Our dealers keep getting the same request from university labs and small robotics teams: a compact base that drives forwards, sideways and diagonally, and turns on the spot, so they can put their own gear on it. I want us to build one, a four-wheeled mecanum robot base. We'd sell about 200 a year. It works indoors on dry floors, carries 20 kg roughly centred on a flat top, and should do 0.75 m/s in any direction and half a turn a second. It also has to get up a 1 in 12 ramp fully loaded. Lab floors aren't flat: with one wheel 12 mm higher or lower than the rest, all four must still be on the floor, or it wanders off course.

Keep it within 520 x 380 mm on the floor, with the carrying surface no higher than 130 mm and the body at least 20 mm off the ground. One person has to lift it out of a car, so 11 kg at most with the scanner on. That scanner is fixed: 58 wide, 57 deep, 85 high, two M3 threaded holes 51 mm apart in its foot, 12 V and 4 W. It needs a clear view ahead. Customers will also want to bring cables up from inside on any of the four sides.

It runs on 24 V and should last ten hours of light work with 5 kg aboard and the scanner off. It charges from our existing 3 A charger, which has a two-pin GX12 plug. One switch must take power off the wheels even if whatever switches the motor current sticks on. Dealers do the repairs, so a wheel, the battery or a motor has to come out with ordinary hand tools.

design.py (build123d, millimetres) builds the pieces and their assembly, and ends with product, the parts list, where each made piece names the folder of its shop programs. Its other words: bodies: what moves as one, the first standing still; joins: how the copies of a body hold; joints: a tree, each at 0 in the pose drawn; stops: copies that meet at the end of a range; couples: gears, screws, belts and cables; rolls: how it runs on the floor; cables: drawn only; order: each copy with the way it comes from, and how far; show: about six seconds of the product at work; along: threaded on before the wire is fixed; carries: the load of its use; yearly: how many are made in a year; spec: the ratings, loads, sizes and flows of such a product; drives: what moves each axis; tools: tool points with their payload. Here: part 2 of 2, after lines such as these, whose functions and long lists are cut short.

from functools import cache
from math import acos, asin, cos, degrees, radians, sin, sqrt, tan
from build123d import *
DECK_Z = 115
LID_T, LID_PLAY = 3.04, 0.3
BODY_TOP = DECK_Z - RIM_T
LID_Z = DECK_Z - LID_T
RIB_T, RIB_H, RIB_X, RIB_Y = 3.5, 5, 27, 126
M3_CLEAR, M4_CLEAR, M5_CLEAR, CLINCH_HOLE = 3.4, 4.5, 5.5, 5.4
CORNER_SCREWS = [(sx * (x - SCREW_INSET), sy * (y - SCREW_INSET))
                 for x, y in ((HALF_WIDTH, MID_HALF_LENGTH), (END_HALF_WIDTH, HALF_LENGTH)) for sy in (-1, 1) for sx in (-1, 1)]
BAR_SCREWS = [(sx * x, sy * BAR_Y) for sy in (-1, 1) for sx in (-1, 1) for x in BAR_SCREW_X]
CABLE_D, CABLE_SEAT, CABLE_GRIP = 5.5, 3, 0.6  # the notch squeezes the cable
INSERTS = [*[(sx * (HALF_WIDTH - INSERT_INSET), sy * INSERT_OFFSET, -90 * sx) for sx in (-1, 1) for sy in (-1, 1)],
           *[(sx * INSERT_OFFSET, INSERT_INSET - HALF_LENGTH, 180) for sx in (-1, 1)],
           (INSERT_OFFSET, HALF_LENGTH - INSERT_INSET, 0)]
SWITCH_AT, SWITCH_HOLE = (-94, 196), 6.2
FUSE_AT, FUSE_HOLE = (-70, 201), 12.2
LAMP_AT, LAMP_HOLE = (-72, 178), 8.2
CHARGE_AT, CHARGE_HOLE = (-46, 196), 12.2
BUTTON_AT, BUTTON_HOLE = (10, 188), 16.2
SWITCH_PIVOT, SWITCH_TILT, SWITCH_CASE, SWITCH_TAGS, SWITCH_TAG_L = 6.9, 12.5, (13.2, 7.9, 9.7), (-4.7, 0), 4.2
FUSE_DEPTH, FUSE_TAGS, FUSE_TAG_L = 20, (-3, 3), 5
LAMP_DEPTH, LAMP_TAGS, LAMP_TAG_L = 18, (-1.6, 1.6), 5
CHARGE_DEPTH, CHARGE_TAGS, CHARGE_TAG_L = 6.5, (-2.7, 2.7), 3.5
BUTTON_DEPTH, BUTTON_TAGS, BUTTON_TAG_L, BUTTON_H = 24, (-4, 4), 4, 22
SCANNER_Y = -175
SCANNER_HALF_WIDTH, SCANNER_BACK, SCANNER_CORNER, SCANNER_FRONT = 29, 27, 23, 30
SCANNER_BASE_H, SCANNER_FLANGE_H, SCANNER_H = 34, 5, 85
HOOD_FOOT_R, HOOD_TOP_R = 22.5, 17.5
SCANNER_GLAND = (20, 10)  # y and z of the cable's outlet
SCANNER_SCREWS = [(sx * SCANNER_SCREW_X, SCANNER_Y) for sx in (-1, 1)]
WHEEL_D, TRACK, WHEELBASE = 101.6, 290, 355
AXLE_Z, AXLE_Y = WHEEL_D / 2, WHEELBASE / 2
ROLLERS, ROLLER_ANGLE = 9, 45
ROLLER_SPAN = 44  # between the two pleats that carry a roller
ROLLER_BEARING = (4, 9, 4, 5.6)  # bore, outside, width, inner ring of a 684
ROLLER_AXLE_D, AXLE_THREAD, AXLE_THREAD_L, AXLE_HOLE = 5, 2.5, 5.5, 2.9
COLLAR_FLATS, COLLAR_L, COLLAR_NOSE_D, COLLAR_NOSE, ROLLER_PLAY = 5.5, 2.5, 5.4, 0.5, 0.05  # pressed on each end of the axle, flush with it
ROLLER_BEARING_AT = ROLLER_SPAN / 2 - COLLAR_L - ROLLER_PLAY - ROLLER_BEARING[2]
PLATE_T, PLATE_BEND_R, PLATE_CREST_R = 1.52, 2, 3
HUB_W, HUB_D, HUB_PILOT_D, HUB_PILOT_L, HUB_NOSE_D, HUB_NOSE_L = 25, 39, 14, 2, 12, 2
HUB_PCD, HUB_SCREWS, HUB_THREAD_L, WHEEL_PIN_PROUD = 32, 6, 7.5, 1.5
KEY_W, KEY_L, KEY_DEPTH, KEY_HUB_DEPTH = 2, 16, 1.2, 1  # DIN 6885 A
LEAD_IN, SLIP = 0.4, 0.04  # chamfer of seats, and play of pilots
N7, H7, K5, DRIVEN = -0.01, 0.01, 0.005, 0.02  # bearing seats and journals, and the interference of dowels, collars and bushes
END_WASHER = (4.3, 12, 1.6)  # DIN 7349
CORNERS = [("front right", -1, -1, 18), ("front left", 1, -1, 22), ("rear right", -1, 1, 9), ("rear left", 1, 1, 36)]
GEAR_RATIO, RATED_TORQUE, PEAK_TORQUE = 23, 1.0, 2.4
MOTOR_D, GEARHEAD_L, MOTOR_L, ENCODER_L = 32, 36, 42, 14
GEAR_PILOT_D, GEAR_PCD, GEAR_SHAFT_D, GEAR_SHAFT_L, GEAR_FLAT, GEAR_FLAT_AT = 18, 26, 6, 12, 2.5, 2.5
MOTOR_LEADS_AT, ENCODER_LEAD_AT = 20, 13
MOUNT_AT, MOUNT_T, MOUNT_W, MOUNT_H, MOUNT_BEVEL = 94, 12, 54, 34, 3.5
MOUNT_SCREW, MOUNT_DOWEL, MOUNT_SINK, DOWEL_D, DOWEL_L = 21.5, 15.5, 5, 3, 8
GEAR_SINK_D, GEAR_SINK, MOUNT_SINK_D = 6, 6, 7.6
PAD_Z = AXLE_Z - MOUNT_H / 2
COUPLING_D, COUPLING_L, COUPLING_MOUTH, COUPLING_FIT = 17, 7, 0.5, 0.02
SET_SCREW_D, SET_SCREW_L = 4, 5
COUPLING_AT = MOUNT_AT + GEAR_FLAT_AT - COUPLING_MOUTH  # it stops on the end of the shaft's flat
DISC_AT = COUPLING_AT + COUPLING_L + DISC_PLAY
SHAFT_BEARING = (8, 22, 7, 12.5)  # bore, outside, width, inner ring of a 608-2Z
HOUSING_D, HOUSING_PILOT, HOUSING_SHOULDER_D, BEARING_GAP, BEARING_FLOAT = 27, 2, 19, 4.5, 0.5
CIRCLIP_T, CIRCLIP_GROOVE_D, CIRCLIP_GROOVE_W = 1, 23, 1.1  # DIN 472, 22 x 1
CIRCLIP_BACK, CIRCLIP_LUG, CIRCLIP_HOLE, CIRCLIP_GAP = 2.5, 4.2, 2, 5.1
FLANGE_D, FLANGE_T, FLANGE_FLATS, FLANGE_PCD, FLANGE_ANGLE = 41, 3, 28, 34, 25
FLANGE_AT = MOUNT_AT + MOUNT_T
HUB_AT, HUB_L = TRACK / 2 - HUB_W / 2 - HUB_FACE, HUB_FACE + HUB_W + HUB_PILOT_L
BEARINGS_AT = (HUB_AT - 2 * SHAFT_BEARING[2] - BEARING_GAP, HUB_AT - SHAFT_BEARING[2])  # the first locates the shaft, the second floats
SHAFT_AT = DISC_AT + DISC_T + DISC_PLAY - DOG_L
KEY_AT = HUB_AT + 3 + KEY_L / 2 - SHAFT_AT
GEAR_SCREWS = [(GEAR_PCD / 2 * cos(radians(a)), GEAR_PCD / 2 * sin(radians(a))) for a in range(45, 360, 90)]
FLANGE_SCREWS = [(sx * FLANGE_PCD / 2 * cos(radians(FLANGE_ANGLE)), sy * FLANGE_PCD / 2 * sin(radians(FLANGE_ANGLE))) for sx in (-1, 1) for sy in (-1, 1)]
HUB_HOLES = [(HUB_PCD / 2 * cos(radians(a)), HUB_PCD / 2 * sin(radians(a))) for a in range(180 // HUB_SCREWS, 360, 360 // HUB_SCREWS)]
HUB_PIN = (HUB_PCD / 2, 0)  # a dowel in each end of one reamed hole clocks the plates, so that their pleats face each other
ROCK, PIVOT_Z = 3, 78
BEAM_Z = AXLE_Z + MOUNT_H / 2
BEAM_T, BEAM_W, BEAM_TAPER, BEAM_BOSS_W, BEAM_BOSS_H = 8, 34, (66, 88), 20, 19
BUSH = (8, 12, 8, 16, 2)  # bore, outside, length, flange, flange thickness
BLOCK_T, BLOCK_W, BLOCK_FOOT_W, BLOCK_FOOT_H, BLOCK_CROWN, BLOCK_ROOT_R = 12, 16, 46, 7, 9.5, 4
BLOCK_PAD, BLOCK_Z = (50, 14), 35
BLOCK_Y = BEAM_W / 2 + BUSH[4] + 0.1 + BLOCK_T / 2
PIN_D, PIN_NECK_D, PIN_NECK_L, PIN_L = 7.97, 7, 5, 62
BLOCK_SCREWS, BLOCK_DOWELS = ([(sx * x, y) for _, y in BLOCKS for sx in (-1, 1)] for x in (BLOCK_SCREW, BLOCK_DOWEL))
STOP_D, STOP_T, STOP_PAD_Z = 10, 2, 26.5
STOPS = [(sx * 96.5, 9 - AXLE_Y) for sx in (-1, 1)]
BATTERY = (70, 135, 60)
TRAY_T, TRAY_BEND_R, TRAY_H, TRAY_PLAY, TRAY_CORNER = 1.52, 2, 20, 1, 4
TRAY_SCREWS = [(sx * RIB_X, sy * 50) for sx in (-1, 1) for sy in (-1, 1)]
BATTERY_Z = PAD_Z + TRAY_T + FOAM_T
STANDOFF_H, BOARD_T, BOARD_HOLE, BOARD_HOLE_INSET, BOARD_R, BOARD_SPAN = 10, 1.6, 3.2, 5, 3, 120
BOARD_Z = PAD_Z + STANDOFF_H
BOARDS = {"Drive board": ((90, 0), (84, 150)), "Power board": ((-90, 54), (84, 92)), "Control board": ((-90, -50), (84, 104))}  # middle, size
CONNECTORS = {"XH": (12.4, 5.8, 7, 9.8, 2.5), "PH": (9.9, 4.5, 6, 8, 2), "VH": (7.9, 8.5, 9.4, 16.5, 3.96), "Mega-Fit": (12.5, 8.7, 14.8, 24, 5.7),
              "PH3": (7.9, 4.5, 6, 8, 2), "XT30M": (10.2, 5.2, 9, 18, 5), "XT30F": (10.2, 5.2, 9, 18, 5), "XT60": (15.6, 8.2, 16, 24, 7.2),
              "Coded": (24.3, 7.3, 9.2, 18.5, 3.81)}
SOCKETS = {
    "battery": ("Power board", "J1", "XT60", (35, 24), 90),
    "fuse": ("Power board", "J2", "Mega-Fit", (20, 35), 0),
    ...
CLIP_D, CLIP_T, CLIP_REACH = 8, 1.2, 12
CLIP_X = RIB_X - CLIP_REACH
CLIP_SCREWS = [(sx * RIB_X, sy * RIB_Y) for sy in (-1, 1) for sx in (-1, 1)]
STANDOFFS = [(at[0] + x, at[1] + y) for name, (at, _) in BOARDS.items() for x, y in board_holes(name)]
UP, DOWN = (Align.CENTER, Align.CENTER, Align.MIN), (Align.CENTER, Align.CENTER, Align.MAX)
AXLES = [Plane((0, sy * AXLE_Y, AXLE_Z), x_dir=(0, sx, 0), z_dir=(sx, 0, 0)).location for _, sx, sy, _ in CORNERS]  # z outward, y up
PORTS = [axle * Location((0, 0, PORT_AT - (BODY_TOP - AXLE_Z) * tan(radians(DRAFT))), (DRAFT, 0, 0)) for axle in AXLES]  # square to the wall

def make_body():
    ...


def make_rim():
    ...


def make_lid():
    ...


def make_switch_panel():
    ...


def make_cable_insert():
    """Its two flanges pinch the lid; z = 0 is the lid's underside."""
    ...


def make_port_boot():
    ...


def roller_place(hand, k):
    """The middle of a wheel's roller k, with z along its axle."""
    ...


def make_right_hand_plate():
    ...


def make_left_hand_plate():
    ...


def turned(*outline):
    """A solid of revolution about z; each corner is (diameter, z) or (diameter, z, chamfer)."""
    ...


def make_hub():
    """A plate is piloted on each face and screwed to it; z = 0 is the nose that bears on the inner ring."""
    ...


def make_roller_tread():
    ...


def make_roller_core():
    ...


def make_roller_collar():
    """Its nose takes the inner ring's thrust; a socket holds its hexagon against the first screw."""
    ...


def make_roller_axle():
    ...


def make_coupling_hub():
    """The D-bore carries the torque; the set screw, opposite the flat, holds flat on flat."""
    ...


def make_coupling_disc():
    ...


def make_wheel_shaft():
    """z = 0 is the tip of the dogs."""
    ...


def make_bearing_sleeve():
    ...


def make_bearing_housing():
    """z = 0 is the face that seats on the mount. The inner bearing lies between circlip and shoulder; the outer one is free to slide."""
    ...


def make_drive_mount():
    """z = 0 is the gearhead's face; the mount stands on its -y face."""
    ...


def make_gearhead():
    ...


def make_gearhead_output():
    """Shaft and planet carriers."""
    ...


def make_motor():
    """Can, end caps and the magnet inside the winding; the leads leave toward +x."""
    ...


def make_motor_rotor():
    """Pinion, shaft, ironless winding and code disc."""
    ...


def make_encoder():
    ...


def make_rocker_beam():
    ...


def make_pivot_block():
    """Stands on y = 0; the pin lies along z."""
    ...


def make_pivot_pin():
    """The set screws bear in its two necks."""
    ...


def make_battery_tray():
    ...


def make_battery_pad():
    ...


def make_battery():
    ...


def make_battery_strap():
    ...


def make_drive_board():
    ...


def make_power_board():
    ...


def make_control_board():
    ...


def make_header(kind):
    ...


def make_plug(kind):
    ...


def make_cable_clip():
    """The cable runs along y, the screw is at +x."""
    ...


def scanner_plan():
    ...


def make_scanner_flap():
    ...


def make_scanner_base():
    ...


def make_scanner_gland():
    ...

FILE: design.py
def make_scanner_hood():
    foot = SCANNER_BASE_H + SCANNER_FLANGE_H
    with BuildPart() as hood:
        with BuildSketch(Plane.XY.offset(SCANNER_BASE_H)):
            add(scanner_plan())
        extrude(amount=SCANNER_FLANGE_H)
        chamfer(hood.edges().group_by(Axis.Z)[-1], 0.8)
        with BuildSketch(Plane.XZ) as section:
            with BuildLine():
                Polyline((0, SCANNER_H), (0, foot), (HOOD_FOOT_R + 2, foot), (HOOD_FOOT_R + 1.5, foot + 1.5), (HOOD_FOOT_R, foot + 2), (HOOD_TOP_R, SCANNER_H - 2))
                RadiusArc((HOOD_TOP_R, SCANNER_H - 2), (0, SCANNER_H), -80)
            make_face()
            fillet(section.vertices().sort_by_distance((HOOD_TOP_R, SCANNER_H - 2, 0))[0], 1.5)
        revolve(axis=Axis.Z)
        for z, width, reach in ((foot, 26, HOOD_FOOT_R + 1), (SCANNER_H - 2.5, 18, HOOD_TOP_R + 1)):  # the blind sector's spine
            with BuildSketch(Plane.XY.offset(z)):
                RectangleRounded(width, reach, 2, align=(Align.CENTER, Align.MIN))
        loft()
        with Locations((0, 0, SCANNER_H - 0.7)):
            Cylinder(4.5, 1, align=UP, mode=Mode.SUBTRACT)
        with Locations((0, 2.5 - HOOD_TOP_R, SCANNER_H - 2.5)):
            Cylinder(1, 2, align=UP, mode=Mode.SUBTRACT)  # mark of the scan's middle
        with Locations(*[(sx * (SCANNER_HALF_WIDTH - 5), y, foot) for sx in (-1, 1) for y in (SCANNER_BACK - 5, 4 - SCANNER_CORNER)]):
            Cylinder(2.8, 2, align=DOWN, mode=Mode.SUBTRACT)
    return hood.part


def make_scanner_screws():
    with BuildPart() as heads:
        with Locations(*[(sx * (SCANNER_HALF_WIDTH - 5), y, SCANNER_BASE_H + SCANNER_FLANGE_H - 2) for sx in (-1, 1) for y in (SCANNER_BACK - 5, 4 - SCANNER_CORNER)]):
            Cylinder(2.1, 1.6, align=UP)
            with Locations((0, 0, 0.6)):
                Cylinder(0.9, 1, align=UP, mode=Mode.SUBTRACT)
    return heads.part


# ================================================================ panel fittings; z = 0 is the panel's underside
def make_panel_nut(flats, bore, height=2):
    with BuildPart() as nut:
        with BuildSketch():
            RegularPolygon(flats / 2, 6, major_radius=False)
            Circle(bore / 2, mode=Mode.SUBTRACT)
        extrude(amount=height)
    return nut.part


def make_tags(places, top, length, diameter):
    with BuildPart() as tags:
        with Locations(*[(x, 0, top) for x in places]):
            Cylinder(diameter / 2, length, align=DOWN)
    return tags.part


def make_switch_body():
    with BuildPart() as body:
        Box(*SWITCH_CASE, align=DOWN)
        add(turned((0, 0), (6, 0), (6, 9, LEAD_IN), (4.4, 9), (4.4, 4.7), (0, 4.7)))
        with Locations(*[(x, 0, -SWITCH_CASE[2]) for x in SWITCH_TAGS]):
            Box(0.8, 2, SWITCH_TAG_L, align=DOWN)
    return body.part


def make_switch_lever():
    with BuildPart() as lever:
        with Locations(Location((0, 0, SWITCH_PIVOT), (0, -SWITCH_TILT, 0))):
            Sphere(2.16)
            Cone(1, 1.5, 11, align=UP)
            with Locations((0, 0, 11)):
                Sphere(1.5)
    return lever.part


def make_fuse_holder():
    """Holder and fluted cap, with the cartridge inside."""
    with BuildPart() as holder:
        add(turned((0, -FUSE_DEPTH), (10.5, -FUSE_DEPTH, 1), (10.5, -8), (12, -8), (12, LID_T), (15, LID_T), (15, LID_T + 3, 0.8),
                   (12.5, LID_T + 3), (11.5, LID_T + 12, 0.8), (0, LID_T + 12)))
        with Locations((0, 0, LID_T + 4)):
            with PolarLocations(6.5, 12):
                Cylinder(0.9, 9, align=UP, mode=Mode.SUBTRACT)
        with Locations(*[(x, 0, -FUSE_DEPTH) for x in FUSE_TAGS]):
            Box(0.8, 3, FUSE_TAG_L, align=DOWN)
    return holder.part


def make_lamp_bezel():
    with BuildPart() as bezel:
        add(turned((0, LID_T - LAMP_DEPTH), (8, LID_T - LAMP_DEPTH, LEAD_IN), (8, LID_T), (10, LID_T), (10, LID_T + 1.5, 0.5), (5, LID_T + 1.5), (5, 1), (0, 1)))
        add(make_tags(LAMP_TAGS, LID_T - LAMP_DEPTH, LAMP_TAG_L, 1.3))
    return bezel.part


def make_lamp_lens():
    with BuildPart() as lens:
        with Locations((0, 0, 1)):
            Cylinder(2.5, LID_T + 2, align=UP)
        fillet(lens.edges().group_by(Axis.Z)[-1], 1.5)
    return lens.part


def make_charge_shell():
    return turned((9.6, -CHARGE_DEPTH), (12, -CHARGE_DEPTH), (12, -2), (15, -2), (15, 0), (12, 0), (12, 9.5, LEAD_IN), (9.6, 9.5))


def make_charge_insert():
    with BuildPart() as insert:
        with Locations((0, 0, -CHARGE_DEPTH)):
            Cylinder(4.8, CHARGE_DEPTH + 3, align=UP)
        with Locations(*[(x, 0) for x in CHARGE_TAGS]):
            Hole(0.5)
    return insert.part


def make_charge_pins():
    return make_tags(CHARGE_TAGS, 8, 8 + CHARGE_DEPTH + CHARGE_TAG_L, 1)


def make_button_body():
    """Contact, threaded neck and yellow collar of the emergency button."""
    with BuildPart() as body:
        add(turned((0, -BUTTON_DEPTH), (14, -BUTTON_DEPTH, 1), (14, -10), (16, -10), (16, LID_T), (36, LID_T), (36, LID_T + 2, 0.5),
                   (10, LID_T + 2), (10, 1), (0, 1)))
        with Locations(*[(x, 0, -BUTTON_DEPTH) for x in BUTTON_TAGS]):
            Box(0.8, 3, BUTTON_TAG_L, align=DOWN)
    return body.part


def make_button_head():
    top = LID_T + BUTTON_H
    return turned((0, 1), (10, 1), (10, top - 14), (26, top - 14), (30, top - 10), (30, top, 3), (0, top))


# ================================================================ standard parts
HEADS = {("ISO4762", 3): (5.5, 3, 2.5), ("ISO4762", 4): (7, 4, 3), ("ISO4762", 5): (8.5, 5, 4),
         ("ISO7380", 2.5): (4.7, 1.4, 1.5), ("ISO7380", 3): (5.7, 1.65, 2), ("ISO7380", 4): (7.6, 2.2, 2.5)}  # across, high, key


def make_screw(standard, d, length):
    across, high, key = HEADS[standard, d]
    with BuildPart() as screw:
        with BuildSketch(Plane.XZ):
            with BuildLine():
                edge = 0.9 * high if standard == "ISO4762" else 0.15 * high
                crown = across / 2 - 0.1 * high if standard == "ISO4762" else 0.62 * key
                Polyline((crown, high), (0, high), (0, -length), (0.38 * d, -length), (d / 2, 0.12 * d - length), (d / 2, 0), (across / 2, 0), (across / 2, edge))
                RadiusArc((across / 2, edge), (crown, high), -(0.12 * high if standard == "ISO4762" else 0.6 * across))
            make_face()
        revolve(axis=Axis.Z)
        with BuildSketch(Plane.XY.offset(high)):
            RegularPolygon(key / 2, 6, major_radius=False)
        extrude(amount=-0.6 * high, mode=Mode.SUBTRACT)
    return screw.part


def make_set_screw(d, length):
    with BuildPart() as screw:
        add(turned((0, 0), (d, 0), (d, -length, 0.12 * d), (0, -length)))
        with BuildSketch():
            RegularPolygon(d / 4, 6, major_radius=False)
        extrude(amount=-2, mode=Mode.SUBTRACT)
    return screw.part


def make_ring(bore, outside, width):
    return turned((bore, 0), (outside, 0), (outside, width), (bore, width))


def make_inner_ring(bearing):
    bore, _, width, ring = bearing
    return make_ring(bore, ring, width)


def make_outer_ring(bearing):
    _, outside, width, ring = bearing
    return turned((ring + 0.1, 0), (outside, 0, 0.3), (outside, width, 0.3), (ring + 0.1, width))


def make_key():
    with BuildPart() as key:
        with BuildSketch():
            SlotOverall(KEY_L, KEY_W)
        extrude(amount=KEY_W)
    return key.part


def make_dowel(length):
    return turned((0, 0), (DOWEL_D, 0, 0.3), (DOWEL_D, length, 0.3), (0, length))


def make_circlip():
    """As it lies in its groove, with the gap toward -y."""
    outer = CIRCLIP_GROOVE_D / 2
    reach, across = outer - CIRCLIP_LUG + CIRCLIP_HOLE, CIRCLIP_GAP / 2 + CIRCLIP_HOLE
    turn = asin(across / reach)
    with BuildPart() as ring:
        with BuildSketch() as flat:
            Circle(outer + CIRCLIP_BACK)
            with Locations((0, -0.2 * CIRCLIP_BACK)):
                Circle(outer - 0.8 * CIRCLIP_BACK, mode=Mode.SUBTRACT)
            with Locations(Rot(0, 0, degrees(turn)) * Pos(-CIRCLIP_GAP / 4, -outer)):
                Rectangle(2 * CIRCLIP_HOLE + CIRCLIP_GAP / 2, 2 * CIRCLIP_LUG)
            mirror(about=Plane.YZ)
            Circle(outer, mode=Mode.INTERSECT)
            Rectangle(CIRCLIP_GAP, 2 * outer, align=(Align.CENTER, Align.MAX), mode=Mode.SUBTRACT)
            fillet(flat.vertices(), 0.2 * CIRCLIP_BACK)
            with Locations(*[(side * across, -reach * cos(turn)) for side in (-1, 1)]):
                Circle(CIRCLIP_HOLE / 2, mode=Mode.SUBTRACT)
        extrude(amount=CIRCLIP_T)
    return ring.part


def make_bush():
    bore, outside, length, flange, t = BUSH
    return turned((bore, t, LEAD_IN), (flange, t, LEAD_IN), (flange, 0), (outside + DRIVEN, 0), (outside + DRIVEN, t - length, LEAD_IN), (bore, t - length, LEAD_IN))


def make_stop():
    return turned((0, 0), (STOP_D, 0), (STOP_D - 1.6, -STOP_T), (0, -STOP_T))


def make_clinch_nut():
    return turned((4, -0.9), (CLINCH_HOLE, -0.9), (CLINCH_HOLE, 0), (7.9, 0), (7.9, 2), (4, 2))


def make_standoff():
    with BuildPart() as standoff:
        with BuildSketch():
            RegularPolygon(2.75, 6, major_radius=False)
        extrude(amount=STANDOFF_H)
        add(turned((0, 0), (2.35, 0), (2.35, -0.75), (3, -0.75), (3, -6, 0.3), (0, -6)))
        with Locations((0, 0, STANDOFF_H)):
            Cylinder(1.5, 6, align=DOWN, mode=Mode.SUBTRACT)
    return standoff.part


# ================================================================ places
FLIP = Rot(180, 0, 0)
HANDS = [-sx * sy for _, sx, sy, _ in CORNERS]  # the top rollers point to the robot's middle
MOUNTS = [axle * Pos(0, 0, MOUNT_AT) * Rot(0, 0, 180 * (sy < 0)) for axle, (_, _, sy, _) in zip(AXLES, CORNERS)]  # the front ones hang
MOTORS = [axle * Pos(0, 0, MOUNT_AT) * Rot(0, 0, 180 * (hand < 0)) for axle, hand in zip(AXLES, HANDS)]
TURNED = [axle * Rot(0, 0, 90 + corner[3]) for axle, corner in zip(AXLES, CORNERS)]
WHEELS = [place * Pos(0, 0, TRACK / 2) for place in TURNED]
ROLLER_PLACES = [wheel * roller_place(hand, k) for wheel, hand in zip(WHEELS, HANDS) for k in range(ROLLERS)]
ROLLER_ENDS = [place * end for place in ROLLER_PLACES for end in (Pos(), FLIP)]
PIVOT = Location((0, -AXLE_Y, PIVOT_Z), (90, 0, 0))
SCANNER = Pos(0, SCANNER_Y, DECK_Z)
SWITCH = Location((*SWITCH_AT, LID_Z), (0, 0, 90))
FUSE, LAMP, CHARGE, BUTTON = (Pos(*at, LID_Z) for at in (FUSE_AT, LAMP_AT, CHARGE_AT, BUTTON_AT))
SOCKET_PLACES = {name: Location((BOARDS[board][0][0] + x, BOARDS[board][0][1] + y, BOARD_Z + BOARD_T), (0, 0, angle))
                 for name, (board, _, _, (x, y), angle) in SOCKETS.items()}
SOCKETS_OF = {kind: [name for name, socket in SOCKETS.items() if socket[2] == kind] for kind in CONNECTORS}

if __name__ == "__main__":
    insert, mount, housing, shaft, sleeve = make_cable_insert(), make_drive_mount(), make_bearing_housing(), make_wheel_shaft(), make_bearing_sleeve()
    gearhead, output, motor, rotor, encoder = make_gearhead(), make_gearhead_output(), make_motor(), make_motor_rotor(), make_encoder()
    coupling_hub, disc, circlip, boot = make_coupling_hub(), make_coupling_disc(), make_circlip(), make_port_boot()
    hub, wheel_pin, right_plate, left_plate = make_hub(), make_dowel(DOWEL_L), make_right_hand_plate(), make_left_hand_plate()
    tread, core, roller_axle, collar = make_roller_tread(), make_roller_core(), make_roller_axle(), make_roller_collar()
    roller_inner, roller_outer = make_inner_ring(ROLLER_BEARING), make_outer_ring(ROLLER_BEARING)
    shaft_inner, shaft_outer = make_inner_ring(SHAFT_BEARING), make_outer_ring(SHAFT_BEARING)
    block, bush, stop, dowel, key, clip = make_pivot_block(), make_bush(), make_stop(), make_dowel(DOWEL_L), make_key(), make_cable_clip()
    clinch_nut, standoff, end_washer = make_clinch_nut(), make_standoff(), make_ring(*END_WASHER)
    coupling_screw, pin_screw = make_set_screw(SET_SCREW_D, SET_SCREW_L), make_set_screw(4, 6)
    screw = cache(make_screw)
    header, plug = cache(make_header), cache(make_plug)

    assembly = Compound(children=[
        Pos() * make_body(),  # Body-1
        Pos(0, 0, BODY_TOP) * make_rim(),  # Rim-1
        Pos(0, 0, LID_Z) * make_lid(),  # Lid-1
        Pos(0, 0, LID_Z) * make_switch_panel(),  # Switch panel-1
        *[Location((x, y, LID_Z), (0, 0, angle)) * insert for x, y, angle in INSERTS],  # Cable insert
        *[Pos(x, y, BODY_TOP) * FLIP * clinch_nut for x, y in BAR_SCREWS],  # Clinch nut
        *[Pos(x, y, DECK_Z) * screw("ISO4762", 4, 14) for x, y in CORNER_SCREWS],  # Corner screw
        *[Pos(x, y, DECK_Z) * screw("ISO4762", 4, 10) for x, y in BAR_SCREWS],  # Deck screw

        *[place * mount for place in MOUNTS],  # Drive mount
        *[place * Location((x, MOUNT_H / 2 - MOUNT_SINK, MOUNT_T / 2), (-90, 0, 0)) * screw("ISO4762", 4, 35) for place in MOUNTS for x in (-MOUNT_SCREW, MOUNT_SCREW)],  # Mount screw
        *[place * Location((x, -MOUNT_H / 2 - DOWEL_L / 2, MOUNT_T / 2), (-90, 0, 0)) * dowel for place in MOUNTS for x in (-MOUNT_DOWEL, MOUNT_DOWEL)],  # Dowel
        *[Pos(x, y, BLOCK_Z - DOWEL_L / 2) * dowel for x, y in BLOCK_DOWELS],  # Dowel
        *[place * gearhead for place in MOTORS],  # Gearhead
        *[place * motor for place in MOTORS],  # Motor
        *[place * rotor for place in MOTORS],  # Motor rotor
        *[place * encoder for place in MOTORS],  # Encoder
        *[place * Pos(0, 0, MOUNT_AT) * output for place in TURNED],  # Gearhead output
        *[place * Pos(x, y, MOUNT_T - GEAR_SINK) * screw("ISO4762", 3, 10) for place in MOUNTS for x, y in GEAR_SCREWS],  # Gearhead screw
        *[place * Pos(0, 0, FLANGE_AT) * housing for place in AXLES],  # Bearing housing
        *[place * Pos(x, y, FLANGE_AT + FLANGE_T) * screw("ISO7380", 3, 10) for place in AXLES for x, y in FLANGE_SCREWS],  # Housing screw
        *[place * Pos(0, 0, at) * shaft_outer for place in AXLES for at in BEARINGS_AT],  # Shaft bearing outer ring
        *[place * Pos(0, 0, at) * shaft_inner for place in AXLES for at in BEARINGS_AT],  # Shaft bearing inner ring
        *[place * Pos(0, 0, BEARINGS_AT[0] - CIRCLIP_T) * circlip for place in AXLES],  # Bearing circlip
        *[place * Pos(0, 0, BEARINGS_AT[1] - BEARING_GAP) * sleeve for place in AXLES],  # Bearing sleeve
        *[place * Pos(0, 0, SHAFT_AT) * shaft for place in TURNED],  # Wheel shaft
        *[place * Pos(0, 0, COUPLING_AT) * coupling_hub for place in TURNED],  # Coupling hub
        *[place * Location((-GEAR_SHAFT_D / 2 - SET_SCREW_L, 0, COUPLING_AT + COUPLING_L / 2), (0, -90, 0)) * coupling_screw for place in TURNED],  # Coupling screw
        *[place * Pos(0, 0, DISC_AT) * disc for place in TURNED],  # Coupling disc
        *[place * Location((SHAFT_BEARING[0] / 2 - KEY_DEPTH, 0, SHAFT_AT + KEY_AT), (0, 90, 0)) * key for place in TURNED],  # Key
        *[place * boot for place in PORTS],  # Port boot

        *[place * Pos(0, 0, HUB_AT) * hub for place in TURNED],  # Hub
        *[place * Pos(0, 0, HUB_AT + HUB_L) * end_washer for place in TURNED],  # End washer
        *[place * Pos(0, 0, HUB_AT + HUB_L + END_WASHER[2]) * screw("ISO7380", 4, 10) for place in TURNED],  # End screw
        *[place * side * Pos(*HUB_PIN, HUB_W / 2 + WHEEL_PIN_PROUD - DOWEL_L) * wheel_pin for place in WHEELS for side in (FLIP, Pos())],  # Wheel dowel
        *[place * side * right_plate for place, hand in zip(WHEELS, HANDS) if hand > 0 for side in (FLIP, Pos())],  # Right-hand plate
        *[place * side * left_plate for place, hand in zip(WHEELS, HANDS) if hand < 0 for side in (FLIP, Pos())],  # Left-hand plate
        *[place * side * Pos(x, y, HUB_W / 2 + PLATE_T) * screw("ISO7380", 3, 8) for place in WHEELS for side in (FLIP, Pos()) for x, y in HUB_HOLES],  # Wheel screw
        *[place * tread for place in ROLLER_PLACES],  # Roller tread
        *[place * core for place in ROLLER_PLACES],  # Roller core
        *[place * roller_axle for place in ROLLER_PLACES],  # Roller axle
        *[place * Pos(0, 0, ROLLER_BEARING_AT) * roller_outer for place in ROLLER_ENDS],  # Roller bearing outer ring
        *[place * Pos(0, 0, ROLLER_BEARING_AT) * roller_inner for place in ROLLER_ENDS],  # Roller bearing inner ring
        *[place * Pos(0, 0, ROLLER_SPAN / 2 - COLLAR_L) * collar for place in ROLLER_ENDS],  # Roller collar
        *[place * Pos(0, 0, ROLLER_SPAN / 2 + PLATE_T) * screw("ISO7380", AXLE_THREAD, 6) for place in ROLLER_ENDS],  # Roller screw

        Pos(0, -AXLE_Y, BEAM_Z) * make_rocker_beam(),  # Rocker beam-1
        *[PIVOT * side * Pos(0, 0, BEAM_W / 2) * bush for side in (Pos(), FLIP)],  # Pivot bush
        PIVOT * make_pivot_pin(),  # Pivot pin-1
        *[PIVOT * Pos(0, BLOCK_Z - PIVOT_Z, z) * block for z in (BLOCK_Y, -BLOCK_Y)],  # Pivot block
        *[Pos(0, y - AXLE_Y, PIVOT_Z + PIN_NECK_D / 2 + 6) * pin_screw for y in (-BLOCK_Y, BLOCK_Y)],  # Pin screw
        *[Pos(x, y, BLOCK_Z + BLOCK_FOOT_H) * screw("ISO4762", 5, 14) for x, y in BLOCK_SCREWS],  # Block screw
        *[Pos(x, y, STOP_PAD_Z) * FLIP * stop for x, y in STOPS],  # Rocker stop

        Pos(0, 0, PAD_Z) * make_battery_tray(),  # Battery tray-1
        *[Pos(x, y, PAD_Z + TRAY_T) * screw("ISO7380", 4, 8) for x, y in TRAY_SCREWS],  # Tray screw
        Pos(0, 0, PAD_Z + TRAY_T) * make_battery_pad(),  # Battery pad-1
        Pos(0, 0, BATTERY_Z) * make_battery(),  # Battery-1
        Pos(0, 0, PAD_Z) * make_battery_strap(),  # Battery strap-1
        *[Pos(x, y, PAD_Z) * standoff for x, y in STANDOFFS],  # Standoff
        Pos(*BOARDS["Drive board"][0], BOARD_Z) * make_drive_board(),  # Drive board-1
        Pos(*BOARDS["Power board"][0], BOARD_Z) * make_power_board(),  # Power board-1
        Pos(*BOARDS["Control board"][0], BOARD_Z) * make_control_board(),  # Control board-1
        *[Pos(x, y, BOARD_Z + BOARD_T) * screw("ISO4762", 3, 6) for x, y in STANDOFFS],  # Board screw
        *[SOCKET_PLACES[name] * header("XH") for name in SOCKETS_OF["XH"]],  # XH header
        *[SOCKET_PLACES[name] * plug("XH") for name in SOCKETS_OF["XH"]],  # XH plug
        *[SOCKET_PLACES[name] * header("VH") for name in SOCKETS_OF["VH"]],  # VH header
        *[SOCKET_PLACES[name] * plug("VH") for name in SOCKETS_OF["VH"]],  # VH plug
        SOCKET_PLACES["panel"] * header("PH"),  # PH header-1
        SOCKET_PLACES["panel"] * plug("PH"),  # PH plug-1
        *[SOCKET_PLACES[name] * header("PH3") for name in SOCKETS_OF["PH3"]],  # PH3 header
        *[SOCKET_PLACES[name] * plug("PH3") for name in SOCKETS_OF["PH3"]],  # PH3 plug
        SOCKET_PLACES["fuse"] * header("Mega-Fit"),  # Mega-Fit header-1
        SOCKET_PLACES["fuse"] * plug("Mega-Fit"),  # Mega-Fit plug-1
        SOCKET_PLACES["drive in"] * header("XT30M"),  # XT30M header-1
        SOCKET_PLACES["drive in"] * plug("XT30M"),  # XT30M plug-1
        SOCKET_PLACES["drive out"] * header("XT30F"),  # XT30F header-1
        SOCKET_PLACES["drive out"] * plug("XT30F"),  # XT30F plug-1
        SOCKET_PLACES["battery"] * header("XT60"),  # XT60 header-1
        SOCKET_PLACES["battery"] * plug("XT60"),  # XT60 plug-1
        *[SOCKET_PLACES[name] * header("Coded") for name in SOCKETS_OF["Coded"]],  # Coded header
        *[SOCKET_PLACES[name] * plug("Coded") for name in SOCKETS_OF["Coded"]],  # Coded plug
        *[Location((x, y, PAD_Z), (0, 0, 180 * (x < 0))) * Pos(-CLIP_REACH, 0) * clip for x, y in CLIP_SCREWS],  # Cable clip
        *[Pos(x, y, PAD_Z + 2 * CLIP_T) * screw("ISO7380", 4, 8) for x, y in CLIP_SCREWS],  # Clip screw

        SCANNER * make_scanner_base(),  # Scanner base-1
        SCANNER * make_scanner_hood(),  # Scanner hood-1
        SCANNER * make_scanner_flap(),  # Scanner flap-1
        SCANNER * make_scanner_screws(),  # Scanner hood screws-1
        SCANNER * Location((-SCANNER_HALF_WIDTH, *SCANNER_GLAND), (0, -90, 0)) * make_scanner_gland(),  # Scanner gland-1
        *[Pos(x, y, LID_Z) * FLIP * screw("ISO7380", 3, 8) for x, y in SCANNER_SCREWS],  # Scanner screw
        SWITCH * make_switch_body(),  # Power switch-1
        SWITCH * make_switch_lever(),  # Power switch lever-1
        SWITCH * Pos(0, 0, LID_T) * make_panel_nut(8, 6),  # Power switch nut-1
        FUSE * make_fuse_holder(),  # Fuse holder-1
        FUSE * Pos(0, 0, -3) * make_panel_nut(14, 12, 3),  # Fuse holder nut-1
        LAMP * make_lamp_bezel(),  # Lamp-1
        LAMP * make_lamp_lens(),  # Lamp lens-1
        LAMP * Pos(0, 0, -2) * make_panel_nut(10, 8),  # Lamp nut-1
        CHARGE * make_charge_shell(),  # Charging socket-1
        CHARGE * make_charge_insert(),  # Charging socket insert-1
        CHARGE * make_charge_pins(),  # Charging socket pins-1
        CHARGE * Pos(0, 0, LID_T) * make_panel_nut(14, 12),  # Charging socket nut-1
        BUTTON * make_button_body(),  # Emergency button-1
        BUTTON * make_button_head(),  # Emergency button head-1
        BUTTON * Pos(0, 0, -3) * make_panel_nut(19, 16, 3),  # Emergency button nut-1
    ])


# ================================================================ product
def copies(name, count, group=0):
    """The names of a piece's copies, in groups of count."""
    return [f"{name}-{group * count + k + 1}" for k in range(count)]


def xyz(vector):
    return [round(v, 5) for v in vector]


def way(place, direction=(0, 0, 1)):
    """A direction of a place, in the robot's frame."""
    return xyz((place * Pos(direction)).position - place.position)


def put(names, direction=None, travel=None):
    step = {"put": [names] if isinstance(names, str) else names}
    return step | {"from": list(direction), "travel": travel} if direction else step


def thread(male, d, pitch, start, end):
    return {"male": male, "d": d, "pitch": pitch, "from": list(start), "to": list(end)}

def made(name, material, finish, **more):
    return {name: {"folder": name.lower().replace(" ", "_").replace("-", "_"), "material": material, "finish": finish, **more}}


def bought(name, sold_as, material, finish, grams, **more):
    return {name: {"bought": sold_as, "material": material, "finish": finish, "grams": grams, **more}}


def plates(i):
    """The inner and the outer plate of wheel i."""
    return copies("Right-hand plate" if HANDS[i] > 0 else "Left-hand plate", 2, HANDS[:i].count(HANDS[i]))


def connector(name):
    kind = SOCKETS[name][2]
    return [f"{kind} {part}-{SOCKETS_OF[kind].index(name) + 1}" for part in ("header", "plug")]


BAR, SHEET, NATURAL = "aluminium 6061-T6", "aluminium 5052-H32", "silver anodised aluminium"
GEAR_MOTOR = "coreless DC servo motor 32 mm, 24 V, 30 W, with planetary gearbox 23:1 and 500-line encoder"
SCANNER_UNIT = "2D laser scanner, 270 degrees, 12 V, 4 W"
SWITCH_UNIT = "miniature lever switch, single pole, M6 bush, 3 A 30 V DC"
FUSE_UNIT = "panel fuse holder 5 x 20, 16 A, with time-lag fuse T 10 A"
LAMP_UNIT = "panel indicator lamp 8 mm, LED, 24 V DC, green"
CHARGE_UNIT = "charging socket GX12, 2 pins, 5 A"
BUTTON_UNIT = "emergency stop button, 16 mm hole, 30 mm red head, yellow collar, latching, twist to release, 1 break contact, 24 V DC 1 A"
CONNECTOR_UNITS = {"XH": ("JST XH connector, 4 ways, 3 A, header and plug", "white plastic"),
                   "VH": ("JST VH connector, 2 ways, 10 A, header and plug", "white plastic"),
                   "PH": ("JST PH connector, 4 ways, 2 A, header and plug", "white plastic"),
                   "PH3": ("JST PH connector, 3 ways, 2 A, header and plug", "white plastic"),
                   "Mega-Fit": ("Molex Mega-Fit connector, 2 ways, 23 A, header and plug", "black plastic"),
                   "XT30M": ("XT30 connector, 2 poles, 15 A, 30 A peak, male header and female plug", "yellow plastic"),
                   "XT30F": ("XT30 connector, 2 poles, 15 A, 30 A peak, female header and male plug", "yellow plastic"),
                   "XT60": ("XT60 connector, 2 poles, 30 A, male header and female plug", "yellow plastic"),
                   "Coded": ("pluggable terminal connector 3.81 mm, 6 ways, 8 A, header and plug, with coding pin", "green plastic")}
CONNECTOR_GRAMS = {"XH": 0.8, "PH": 0.4, "PH3": 0.3, "VH": 0.8, "Mega-Fit": 2, "XT30M": 0.8, "XT30F": 0.8, "XT60": 3.5, "Coded": 2.5}
# Coupling, end, wheel, roller, housing, gearhead, mount, block and pin screws go in with medium thread locker, which has no join of its own
SCREWS = {"Corner screw": "ISO4762 M4x14", "Deck screw": "ISO4762 M4x10", "Mount screw": "ISO4762 M4x35", "Gearhead screw": "ISO4762 M3x10",
          "Housing screw": "ISO7380 M3x10", "Coupling screw": "ISO4026 M4x5", "End screw": "ISO7380 M4x10", "Wheel screw": "ISO7380 M3x8",
          "Roller screw": "ISO7380 M2.5x6", "Pin screw": "ISO4026 M4x6", "Block screw": "ISO4762 M5x14", "Tray screw": "ISO7380 M4x8",
          "Board screw": "ISO4762 M3x6", "Clip screw": "ISO7380 M4x8", "Scanner screw": "ISO7380 M3x8"}

pieces = {
    **made("Body", "aluminium A356", "#a3231b paint"),  # A356-T6: solution treated and aged before machining
    **made("Rim", BAR, NATURAL),
    **made("Lid", SHEET, NATURAL),
    **made("Switch panel", SHEET, NATURAL),
    **made("Cable insert", "rubber EPDM", "black rubber"),
    **made("Drive mount", BAR, NATURAL),
    **made("Bearing housing", BAR, NATURAL),
    **made("Bearing sleeve", "stainless steel 303", "stainless steel"),
    **made("Wheel shaft", "alloy steel 42CrMo4", "blackened steel"),
    **made("Coupling hub", "alloy steel 42CrMo4", "blackened steel"),
    **made("Coupling disc", "phosphor bronze", "bronze"),  # greased
    **made("Port boot", "rubber EPDM", "black rubber"),
    **made("Hub", BAR, NATURAL),
    **made("Right-hand plate", "steel DC01", "chrome"),
    **made("Left-hand plate", "steel DC01", "chrome"),
    **made("Roller tread", "rubber NR", "#3e3e40 rubber"),
    **made("Roller core", BAR, "aluminium"),
    **made("Roller axle", "stainless steel 303", "stainless steel"),
    **made("Roller collar", "stainless steel 303", "stainless steel"),
    **made("Rocker beam", BAR, NATURAL),
    **made("Pivot block", BAR, NATURAL),
    **made("Pivot pin", "stainless steel 303", "stainless steel"),
    **made("Battery tray", SHEET, "aluminium"),
    **made("Battery pad", "foam", "black foam"),
    **{name: piece for board in BOARDS for name, piece in made(board, "FR4", "green").items()},
    **{name: {"bought": size, "finish": "stainless steel"} for name, size in SCREWS.items()},
    "Clinch nut": {"bought": "CLINCH M4"},
    "Dowel": {"bought": "ISO2338 3x8"},
    "Wheel dowel": {"bought": "ISO2338 3x8"},
    "Rocker stop": {"bought": "FOOT 10x2"},
    "Shaft bearing outer ring": {"bought": "BEARING 608"},
    "Shaft bearing inner ring": {"bought": "BEARING 608"},
    "Roller bearing outer ring": {"bought": "BEARING 684"},
    "Roller bearing inner ring": {"bought": "BEARING 684"},
    **bought("Bearing circlip", "bore circlip DIN 472 22 x 1, groove 23 x 1.1", "spring steel", "blackened spring steel", 1.01),
    **bought("End washer", "heavy washer DIN7349 M4, 12 x 1.6, zinc steel", "mild steel", "zinc steel", 1.24),
    **bought("Key", "parallel key DIN6885 A 2 x 2 x 16, steel C45", "steel C45", "bright steel", 0.5),
    **bought("Pivot bush", "flanged sintered bush 8 x 12 x 8, flange 16 x 2", "sintered bronze SINT-A50, oil-soaked", "bronze", 4.48),
    **bought("Standoff", "brass board standoff M3 x 10 with stud", "brass", "brass", 2.23,
             threads=[thread(True, 3, 0.5, (0, 0, -0.75), (0, 0, -6)), thread(False, 3, 0.5, (0, 0, STANDOFF_H), (0, 0, STANDOFF_H - 6))]),
    **bought("Cable clip", "nylon P-clip 8 mm, 10 wide, M4, black", "pa6", "black plastic", 0.8),
    **bought("Gearhead", GEAR_MOTOR, "steel", "steel", 115, threads=[thread(False, 3, 0.5, (x, y, 0), (x, y, -6)) for x, y in GEAR_SCREWS]),
    **bought("Gearhead output", GEAR_MOTOR, "steel", "steel", 45),
    **bought("Motor", GEAR_MOTOR, "steel", "blackened steel", 145),
    **bought("Motor rotor", GEAR_MOTOR, "copper and steel", "copper", 30),
    **bought("Encoder", GEAR_MOTOR, "plastic", "black plastic", 15),
    **bought("Battery", "lithium-ion battery pack 24 V 7.8 Ah, 7S3P, with 25 A protection board and thermistor", "lithium-ion cells in PVC sleeve", "blue plastic", 1100),
    **bought("Battery strap", "hook-and-loop strap 25 x 330", "fabric", "black fabric", 8),
    **{name: piece for kind, (unit, finish) in CONNECTOR_UNITS.items() for part in ("header", "plug")
       for name, piece in bought(f"{kind} {part}", unit, "nylon and tinned brass", finish, CONNECTOR_GRAMS[kind]).items()},
    **bought("Scanner base", SCANNER_UNIT, "aluminium", "#2a7de1 paint", 190,
             threads=[thread(False, 3, 0.5, (x, 0, 0), (x, 0, 6)) for x, _ in SCANNER_SCREWS]),
    **bought("Scanner hood", SCANNER_UNIT, "pc", "black plastic", 52),
    **bought("Scanner flap", SCANNER_UNIT, "rubber", "black rubber", 1),
    **bought("Scanner hood screws", SCANNER_UNIT, "steel", "blackened steel", 0.6),
    **bought("Scanner gland", SCANNER_UNIT, "brass", "nickel", 2),
    **bought("Power switch", SWITCH_UNIT, "brass and thermoset plastic", "nickel", 3, threads=[thread(True, 6, 0.75, (0, 0, 0.5), (0, 0, 9))]),
    **bought("Power switch lever", SWITCH_UNIT, "brass", "chrome", 0.9),
    **bought("Power switch nut", "panel nut M6 x 0.75", "brass", "nickel", 0.4, threads=[thread(False, 6, 0.75, (0, 0, 0), (0, 0, 2))]),
    **bought("Fuse holder", FUSE_UNIT, "bakelite", "black plastic", 6, threads=[thread(True, 12, 1, (0, 0, LID_T), (0, 0, -8))]),
    **bought("Fuse holder nut", "panel nut M12 x 1, nylon", "pa6", "black plastic", 0.3, threads=[thread(False, 12, 1, (0, 0, 0), (0, 0, 3))]),
    **bought("Lamp", LAMP_UNIT, "brass", "nickel", 4.5, threads=[thread(True, 8, 0.75, (0, 0, LID_T), (0, 0, -13))]),
    **bought("Lamp lens", LAMP_UNIT, "pc", "green plastic", 0.06),
    **bought("Lamp nut", "panel nut M8 x 0.75", "brass", "nickel", 0.6, threads=[thread(False, 8, 0.75, (0, 0, 0), (0, 0, 2))]),
    **bought("Emergency button", BUTTON_UNIT, "pa6", "yellow plastic", 10, threads=[thread(True, 16, 1, (0, 0, LID_T), (0, 0, -10))]),
    **bought("Emergency button head", BUTTON_UNIT, "pa6", "red plastic", 6),
    **bought("Emergency button nut", "panel nut M16 x 1, nylon", "pa6", "black plastic", 0.4, threads=[thread(False, 16, 1, (0, 0, 0), (0, 0, 3))]),
    **bought("Charging socket", CHARGE_UNIT, "zinc alloy", "nickel", 5.2, threads=[thread(True, 12, 1, (0, 0, 0), (0, 0, 9.5))]),
    **bought("Charging socket insert", CHARGE_UNIT, "phenolic", "black plastic", 0.6),
    **bought("Charging socket pins", CHARGE_UNIT, "brass", "brass", 0.2),
    **bought("Charging socket nut", "panel nut M12 x 1", "brass", "nickel", 1, threads=[thread(False, 12, 1, (0, 0, 0), (0, 0, 2))]),
}

ABOVE, BELOW = (0, 0, 1), (0, 0, -1)
bodies = {"chassis": ["Body-1"], "rocker": ["Rocker beam-1", *copies("Pivot bush", 2)], "switch lever": ["Power switch lever-1"]}
joints = [
    {"name": "rocker", "type": "hinge", "on": "chassis", "moves": "rocker", "at": xyz(PIVOT.position), "axis": [0, 1, 0], "range": [-ROCK, ROCK], "holds_by": "load"},
    {"name": "power switch", "type": "hinge", "on": "chassis", "moves": "switch lever", "at": xyz((SWITCH * Pos(0, 0, SWITCH_PIVOT)).position),
     "axis": way(SWITCH, (0, 1, 0)), "range": [0, 2 * SWITCH_TILT], "holds_by": ["Power switch lever-1", "Power switch-1"]},
]
joins = [
    *[[name, "Rim-1", "press"] for name in copies("Clinch nut", len(BAR_SCREWS))],
    *[[name, "Rocker beam-1", "press"] for name in copies("Pivot bush", 2) + copies("Dowel", 4)],
    *[[name, "Body-1", "press"] for name in copies("Dowel", 4, 1) + copies("Dowel", 4, 2)],
    *[[name, "Body-1", "snap"] for name in copies("Port boot", 4)],
    *[[name, "Body-1", "glue"] for name in copies("Rocker stop", 2)],
    *[[connector(name)[0], f"{socket[0]}-1", "solder"] for name, socket in SOCKETS.items()],
    # The lamp, the charging socket and the emergency button are bought whole; their makers join these parts
    ["Emergency button head-1", "Emergency button-1", "press"],
    ["Lamp lens-1", "Lamp-1", "press"], ["Charging socket insert-1", "Charging socket-1", "press"], ["Charging socket pins-1", "Charging socket insert-1", "press"],
    ["Battery pad-1", "Battery tray-1", "glue"],
    ["Battery strap-1", "Battery tray-1", "tie"], ["Battery strap-1", "Battery-1", "tie"],  # no knot: it is drawn tight and closed by its hook tape
]
couples, drives, groups, cartridges, wheels = [], [], [], [], []

for i, (corner, sx, sy, _) in enumerate(CORNERS):
    n, carrier, wheel = i + 1, "rocker" if sy < 0 else "chassis", f"{corner} wheel"
    outward, inward, radial = (sx, 0, 0), (-sx, 0, 0), way(TURNED[i], (1, 0, 0))
    unit = [f"{name}-{n}" for name in ("Gearhead", "Gearhead output", "Motor", "Motor rotor", "Encoder")]
    outer, inner, pins = copies("Shaft bearing outer ring", 2, i), copies("Shaft bearing inner ring", 2, i), copies("Wheel dowel", 2, i)
    bodies[carrier] += [f"{name}-{n}" for name in ("Drive mount", "Gearhead", "Motor", "Encoder", "Bearing housing", "Bearing circlip")] + outer
    bodies[carrier] += copies("Mount screw", 2, i) + copies("Dowel", 2, i) + copies("Gearhead screw", 4, i) + copies("Housing screw", 4, i)
    bodies[f"{corner} rotor"] = [f"Motor rotor-{n}"]
    bodies[wheel] = [f"{name}-{n}" for name in ("Hub", "Wheel shaft", "Bearing sleeve", "Key", "End washer", "End screw")] + pins
    bodies[wheel] += [f"{name}-{n}" for name in ("Gearhead output", "Coupling hub", "Coupling screw", "Coupling disc")]
    bodies[wheel] += inner + plates(i) + copies("Wheel screw", 2 * HUB_SCREWS, i) + copies("Roller axle", ROLLERS, i)
    bodies[wheel] += [copy for name in ("Roller bearing inner ring", "Roller collar", "Roller screw") for copy in copies(name, 2 * ROLLERS, i)]
    joints += [{"name": name, "type": "hinge", "on": carrier, "moves": name, "at": xyz(place.position), "axis": [1, 0, 0]}
               for name, place in ((wheel, WHEELS[i]), (f"{corner} rotor", MOTORS[i] * Pos(0, 0, -GEARHEAD_L - MOTOR_L / 2)))]
    joins += [*[[pin, f"Hub-{n}", "press"] for pin in pins], [f"Bearing circlip-{n}", f"Bearing housing-{n}", "snap"], *[[ring, f"Wheel shaft-{n}", "press"] for ring in inner]]
    couples.append({"follows": f"{corner} rotor", "drive": wheel, "ratio": GEAR_RATIO, "between": [f"Motor rotor-{n}", f"Gearhead output-{n}"], "unit": True})
    # 54 mN m at 5300 rpm, through 23:1 at 80 percent; the bridge limits the current to 3.4 A at 38 mN m an ampere, and the drive allows that for 2 s
    drives.append({"joint": wheel, "by": [f"Motor-{n}", f"Motor rotor-{n}"], "rated": RATED_TORQUE, "peak": PEAK_TORQUE, "speed": 1380, "brake": False})

    inner_steps, outer_steps = [], []
    for r in range(i * ROLLERS, (i + 1) * ROLLERS):
        roller, ends = f"{corner} roller {r % ROLLERS + 1}", [way(place) for place in ROLLER_ENDS[2 * r:2 * r + 2]]
        core, tread, axle = f"Roller core-{r + 1}", f"Roller tread-{r + 1}", f"Roller axle-{r + 1}"
        collars, screws = copies("Roller collar", 2, r), copies("Roller screw", 2, r)
        outers, inners = copies("Roller bearing outer ring", 2, r), copies("Roller bearing inner ring", 2, r)
        bodies[roller] = [core, tread, *outers]
        joints.append({"name": roller, "type": "hinge", "on": wheel, "moves": roller, "at": xyz(ROLLER_PLACES[r].position), "axis": ends[0]})
        joins += [[tread, core, "overmould"], *[[ring, core, "press"] for ring in outers], *[[name, axle, "press"] for name in collars]]
        groups.append({"group": roller, "steps": [
            put(core), put(tread, ends[0], 45),  # the tread isn't pushed on: it is vulcanised on the primed core in its mould
            put([outers[0], inners[0]], ends[0], 8), put(axle, ends[1], 46), put([outers[1], inners[1]], ends[1], 8),
            *[put(name, end, 4) for name, end in zip(collars, ends)]]})
        inner_steps += [put(f"@{roller}", way(ROLLER_PLACES[r], (1, 0, 0)), 25), put(screws[1], ends[1], 8)]
        outer_steps.append(put(screws[0], ends[0], 8))

    groups += [
        # The rollers are screwed to the inner plate while the wheel is open; the outer plate comes down on their ends, led by pilot and dowel
        {"group": wheel, "steps": [
            put(f"Hub-{n}"), put(pins[0], inward, 10), put(pins[1], outward, 10),
            put(plates(i)[0], inward, 10), put(copies("Wheel screw", HUB_SCREWS, 2 * i), inward, 20), *inner_steps,
            put(plates(i)[1], outward, 14), put(copies("Wheel screw", HUB_SCREWS, 2 * i + 1), outward, 20), *outer_steps]},
        {"group": f"{corner} gear motor", "steps": [put(unit), put(f"Coupling hub-{n}", outward, 12), put(f"Coupling screw-{n}", way(TURNED[i], (-1, 0, 0)), 8)]},
        {"group": f"{corner} drive", "steps": [
            put(f"Drive mount-{n}"), put(f"@{corner} gear motor", inward, 15), put(copies("Gearhead screw", 4, i), outward, 18), put(f"Coupling disc-{n}", outward, 6)]},
        {"group": f"{corner} cartridge", "steps": [
            put(f"Bearing housing-{n}"), put([outer[0], inner[0]], inward, 15), put(f"Bearing circlip-{n}", inward, 8), put(f"Wheel shaft-{n}", inward, 58),
            put(f"Bearing sleeve-{n}", outward, 44), put([outer[1], inner[1]], outward, 40), put(f"Key-{n}", radial, 4)]}]
    # The shaft is turned until its dogs drop into the disc; only then does the flange seat
    cartridges += [put(f"@{corner} cartridge", outward, 60), put(copies("Housing screw", 4, i), outward, 65), put(f"Port boot-{n}", outward, 50)]
    wheels += [put(f"@{wheel}", outward, 42), put(f"End washer-{n}", outward, 15), put(f"End screw-{n}", outward, 22)]

FRONT, BACK = (0, -1, 0), (0, 1, 0)
LEVER = Vector(way(SWITCH * Rot(0, -SWITCH_TILT, 0)))
INSERT_STEPS = [put(f"Cable insert-{k + 1}", way(Rot(0, 0, angle), BACK), 20) for k, (_, _, angle) in enumerate(INSERTS)]
groups += [
    {"group": "rocker", "steps": [
        put("Rocker beam-1"), put("Pivot bush-1", FRONT, 20), put("Pivot bush-2", BACK, 20), put(copies("Dowel", 4), BELOW, 6),
        put("@front right drive", BELOW, 10), put("@front left drive", BELOW, 10), put(copies("Mount screw", 4), BELOW, 42),
        put("Pivot pin-1", FRONT, 62), put("Pivot block-1", FRONT, 16), put("Pivot block-2", BACK, 16), put(copies("Pin screw", 2), ABOVE, 8)]},
    *[{"group": board, "steps": [put(f"{board}-1"), *[put(connector(name)[0], ABOVE, 20) for name, socket in SOCKETS.items() if socket[0] == board]]} for board in BOARDS],
    {"group": "rim", "steps": [put("Rim-1"), put(copies("Clinch nut", len(BAR_SCREWS)), BELOW, 4)]},
    {"group": "panel", "steps": [
        put("Switch panel-1"), {"put": ["Power switch-1", "Power switch lever-1"], "path": [[0, 0, -9.5], xyz(-12 * LEVER)]},
        {"put": ["Power switch nut-1"], "path": [[0, 0, 6.5], xyz(12 * LEVER)]},
        put("Fuse holder-1", ABOVE, 32), put("Fuse holder nut-1", BELOW, 28), put(["Lamp-1", "Lamp lens-1"], ABOVE, 28), put("Lamp nut-1", BELOW, 24),
        put(["Charging socket-1", "Charging socket insert-1", "Charging socket pins-1"], BELOW, 14), put("Charging socket nut-1", ABOVE, 12),
        put(["Emergency button-1", "Emergency button head-1"], ABOVE, 34), put("Emergency button nut-1", BELOW, 32), INSERT_STEPS[-1]]},
    {"group": "lid", "steps": [
        put("Lid-1"), put(["Scanner base-1", "Scanner hood-1", "Scanner flap-1", "Scanner hood screws-1", "Scanner gland-1"], ABOVE, 10),
        put(copies("Scanner screw", 2), BELOW, 10), *INSERT_STEPS[:-1]]},
]
order = [
    *groups, put("Body-1"), put(copies("Dowel", 4, 1) + copies("Dowel", 4, 2) + copies("Rocker stop", 2), ABOVE, 90),
    put("@rear right drive", ABOVE, 90), put("@rear left drive", ABOVE, 90), put(copies("Mount screw", 4, 1), ABOVE, 90),
    put("@rocker", ABOVE, 90), put(copies("Block screw", 4), ABOVE, 90), *cartridges,
    put(copies("Standoff", len(STANDOFFS)), ABOVE, 90), *[put(f"@{board}", ABOVE, 90) for board in BOARDS], put(copies("Board screw", len(STANDOFFS)), ABOVE, 90),
    put(copies("Cable clip", 4), ABOVE, 90), put(copies("Clip screw", 4), ABOVE, 90),
    put("Battery tray-1", ABOVE, 90), put(copies("Tray screw", 4), ABOVE, 90), put("Battery pad-1", ABOVE, 90), put("Battery-1", ABOVE, 90),
    {"put": ["Battery strap-1"], "in_place": "threaded"}, *wheels,
    put("@rim", ABOVE, 10), put("@panel", ABOVE, 35), put([connector(name)[1] for name in SOCKETS], ABOVE, 70), put("@lid", ABOVE, 15),
    put(copies("Corner screw", len(CORNER_SCREWS)) + copies("Deck screw", len(BAR_SCREWS)), ABOVE, 18),
]


def lead(d, finish, corners, start="chassis"):
    """A cable along straight runs, with a bend of 3.2 diameters' radius at each corner."""
    points = [Vector(p) for p in corners]
    ways = [(b - a).normalized() for a, b in zip(points, points[1:])]
    through = [[start, xyz(points[0]), xyz(ways[0])]]
    for corner, before, after in zip(points[1:], ways, ways[1:]):
        reach = 3.2 * d * tan(radians(before.get_angle(after)) / 2)
        through += [["chassis", xyz(corner - before * reach), xyz(before)], ["chassis", xyz(corner + after * reach), xyz(after)]]
    return {"d": d, "finish": finish, "through": through + [["chassis", xyz(points[-1]), xyz(ways[-1])]]}


def into(name, height, pin=0):
    """The last run of a lead: from the given height down into a plug, so many pitches from its middle."""
    *_, mated, pitch = CONNECTORS[SOCKETS[name][2]]
    end = (SOCKET_PLACES[name] * Pos(pin * pitch, 0, mated)).position
    return [(end.X, end.Y, height), tuple(end)]


def out_of(name, height, pin=0):
    return into(name, height, pin)[::-1]


def from_panel(place, tag, depth, height):
    """The first run of a lead: from a fitting's tag down to the given height."""
    start = (place * Pos(tag, 0, -depth)).position
    return [tuple(start), (start.X, start.Y, height)]


# Rails, and the leads under the lid
#   battery, 22.4 to 29.2 V, 10 A steady, 21 A for 2 s (drives 13.7, converters 1.8, user 5): pack > XT60 J1 of the power board > Mega-Fit J2 > panel fuse > relay K1, 30 A.
#     These leads and the drive's are 2 mm2. The time-lag fuse bears 21 A for 2 s. The charging socket (3 A) joins behind the fuse, on VH J3.
#   24 V switched, the same currents: K1 > shunt > MOSFET Q1. The panel's toggle and emergency button, in series, feed K1's coil and the hot-swap controller U3 through PH J4, so either cuts all drives twice over.
#     Q1 opens before K1 and closes after it, charging the rail's 1540 uF at 0.7 A; U3 trips at 23 A. The lamp, on J4 too, shows this rail.
#     Female XT30 J5 > J1 of the drive board > four DRV8874 bridges, 3.4 A peak and 1.5 A rated each > ways 1 and 2 of the coded J2 to J5 > a red and a black wire to each motor.
#     Each bridge reports its current to the drive's controller, which holds a motor to 1.5 A after 2 s of peak, and shuts the bridges down on their fault line.
#   12 V, 2 A: converter U1 of the power board > XH J6 > a pair of 0.34 mm2 > VH J1 of the control board > XH J3 > scanner (0.35 A), whose two field outputs come back in its cable.
#   5 V, 2 A: converter U2 of the power board > user outlet J7; J8 gives the user 12 V, and the Mini-Fit J9 24 V at 5 A.
#   5 V, 0.3 A: converter of the drive board > ways 3 to 6 of J2 to J5 > a four-core lead to each encoder, with channels A and B back to the drive's timers.
#     The coding pin sits at way 1 of J2, 2 of J3, 3 of J4 and 4 of J5.
#   CAN: PH3 J2 of the control board > a three-core lead > PH3 J10 of the drive board; no other socket takes its plugs. The drives have no brakes, and there is no fan.
#   The boards' other sockets and headers are the user's and have no lead; the lamps on the boards are for service, with the lid off.
RED, BLACK, GREY = "red plastic", "black plastic", "grey plastic"
POLES = ((RED, -0.5), (BLACK, 0.5))
CLIP_Z = PAD_Z + CLIP_T + CLIP_D / 2
cables = []
for corner, sx, sy, _ in CORNERS:
    carrier, outlet = "rocker" if sy < 0 else "chassis", sy * (AXLE_Y - MOTOR_D / 2 - 1.5)
    name = f"{corner} wheel"
    for d, finish, x, in_clip, z, pin, turn, height in (
            (3.2, GREY, ENCODER_LEAD_AT, CLIP_X - 1.8, 0, 1, 106 + 3 * sx, 81),
            (1.8, RED, MOTOR_LEADS_AT, CLIP_X + 1.8, 1.5, -2.5, 106 + 8 * sx, 77),
            (1.8, BLACK, MOTOR_LEADS_AT, CLIP_X + 1.8, -1.5, -1.5, 106 + 8 * sx, 73)):
        cables.append(lead(d, finish, [(sx * x, outlet, AXLE_Z + z), (sx * x, sy * 147, AXLE_Z + z), (sx * in_clip, sy * (RIB_Y + 10), CLIP_Z + z),
                                       (sx * in_clip, sy * (turn - 4), CLIP_Z + z), *into(name, height, pin)], carrier))
for k, (finish, pin) in enumerate(POLES):
    cables += [
        lead(2.8, finish, [(-18 - 5 * k, BATTERY[1] / 2, 92), (-18 - 5 * k, 92 - 7 * k, 92), *into("battery", 92, -pin)]),
        lead(2.8, finish, [*out_of("drive out", 82 - 4 * k, -pin), (-34, 80, 82 - 4 * k), (38, 80, 82 - 4 * k), (53, 52, 82 - 4 * k), *into("drive in", 82 - 4 * k, -pin)]),
        lead(2.8, finish, [*from_panel(FUSE, FUSE_TAGS[k], FUSE_DEPTH + FUSE_TAG_L, 74), *into("fuse", 86, pin)]),
        lead(1.8, finish, [*from_panel(CHARGE, CHARGE_TAGS[k], CHARGE_DEPTH + CHARGE_TAG_L, 86), *into("charge", 82, pin)]),
        lead(1.3, finish, [*from_panel(LAMP, LAMP_TAGS[k], LAMP_DEPTH + LAMP_TAG_L - LID_T, 82), *into("panel", 78, pin + 1)]),
    ]
GLAND = SCANNER * Pos(-SCANNER_HALF_WIDTH - 4, *SCANNER_GLAND)
ENTRY = (INSERTS[0][0] + CABLE_SEAT, INSERTS[0][1])
cables += [
    lead(3.2, GREY, [*out_of("control out", 72), (-90, 30, 84), (-105, 5, 86), (-90, -20, 84), *into("control in", 72)]),
    # The toggle's line: from the power board to the toggle, on to the emergency button, and back
    lead(1.3, RED, [*from_panel(SWITCH, SWITCH_TAGS[0], SWITCH_CASE[2] + SWITCH_TAG_L, 86), (-105, 112, 84), *into("panel", 76, -1.5)]),
    lead(1.3, BLACK, [*from_panel(SWITCH, SWITCH_TAGS[1], SWITCH_CASE[2] + SWITCH_TAG_L, 83),
                      *from_panel(BUTTON, BUTTON_TAGS[0], BUTTON_DEPTH + BUTTON_TAG_L, 77)[::-1]]),
    lead(1.3, BLACK, [*from_panel(BUTTON, BUTTON_TAGS[1], BUTTON_DEPTH + BUTTON_TAG_L, 77), (-122, 98, 73), *into("panel", 73, -0.5)]),
    lead(3.2, GREY, [*out_of("control CAN", 88), (-46, -80, 90), (46, -80, 90), *into("drive CAN", 88)]),
    lead(CABLE_D, "black rubber", [tuple(GLAND.position), (-44, -153, 126), (-98, -119, 134), (-126, -101, 135), (*ENTRY, 129),
                                   (*ENTRY, 90), (-124, -30, 94), (-72, -36, 98), (-72, -84, 98), *into("scanner", 92)]),  # the loop lets the lid lift to the plug
]

WHEEL_JOINTS = [f"{corner} wheel" for corner, *_ in CORNERS]
product = {
    "name": "Mecanum wheel mobile robot base",
    "yearly": 200,
    "pieces": pieces,
    "bodies": bodies,
    "joins": joins,
    "joints": joints,
    "stops": [{"joint": "rocker", "at": -ROCK, "between": ["Drive mount-1", "Rocker stop-1"]},
              {"joint": "rocker", "at": ROCK, "between": ["Drive mount-2", "Rocker stop-2"]}],
    "couples": couples,
    "drives": drives,
    "rolls": {"along": list(FRONT), "wheels": [[joint, *copies("Roller tread", ROLLERS, i)] for i, joint in enumerate(WHEEL_JOINTS)]},
    "tools": [{"on": "Lid-1", "at": [0, 0, DECK_Z], "payload_kg": 20}],
    "carries": [{"on": ["Lid-1"], "newtons": 196}],
    "cables": cables,
    "order": order,
    "show": [
        {"move": {"power switch": 2 * SWITCH_TILT}, "seconds": 0.5},
        {"move": {"roll": 500}, "seconds": 2.5},
        {"move": {"roll": 0}, "seconds": 2.5},
        {"move": {"power switch": 0}, "seconds": 0.5},
    ],
    "spec": {"size": [330, 450, None], "grams": 9470, "volts": 24, "run_hours": 10, "loads": [{"joint": joint, "newton_metres": PEAK_TORQUE} for joint in WHEEL_JOINTS]},
}
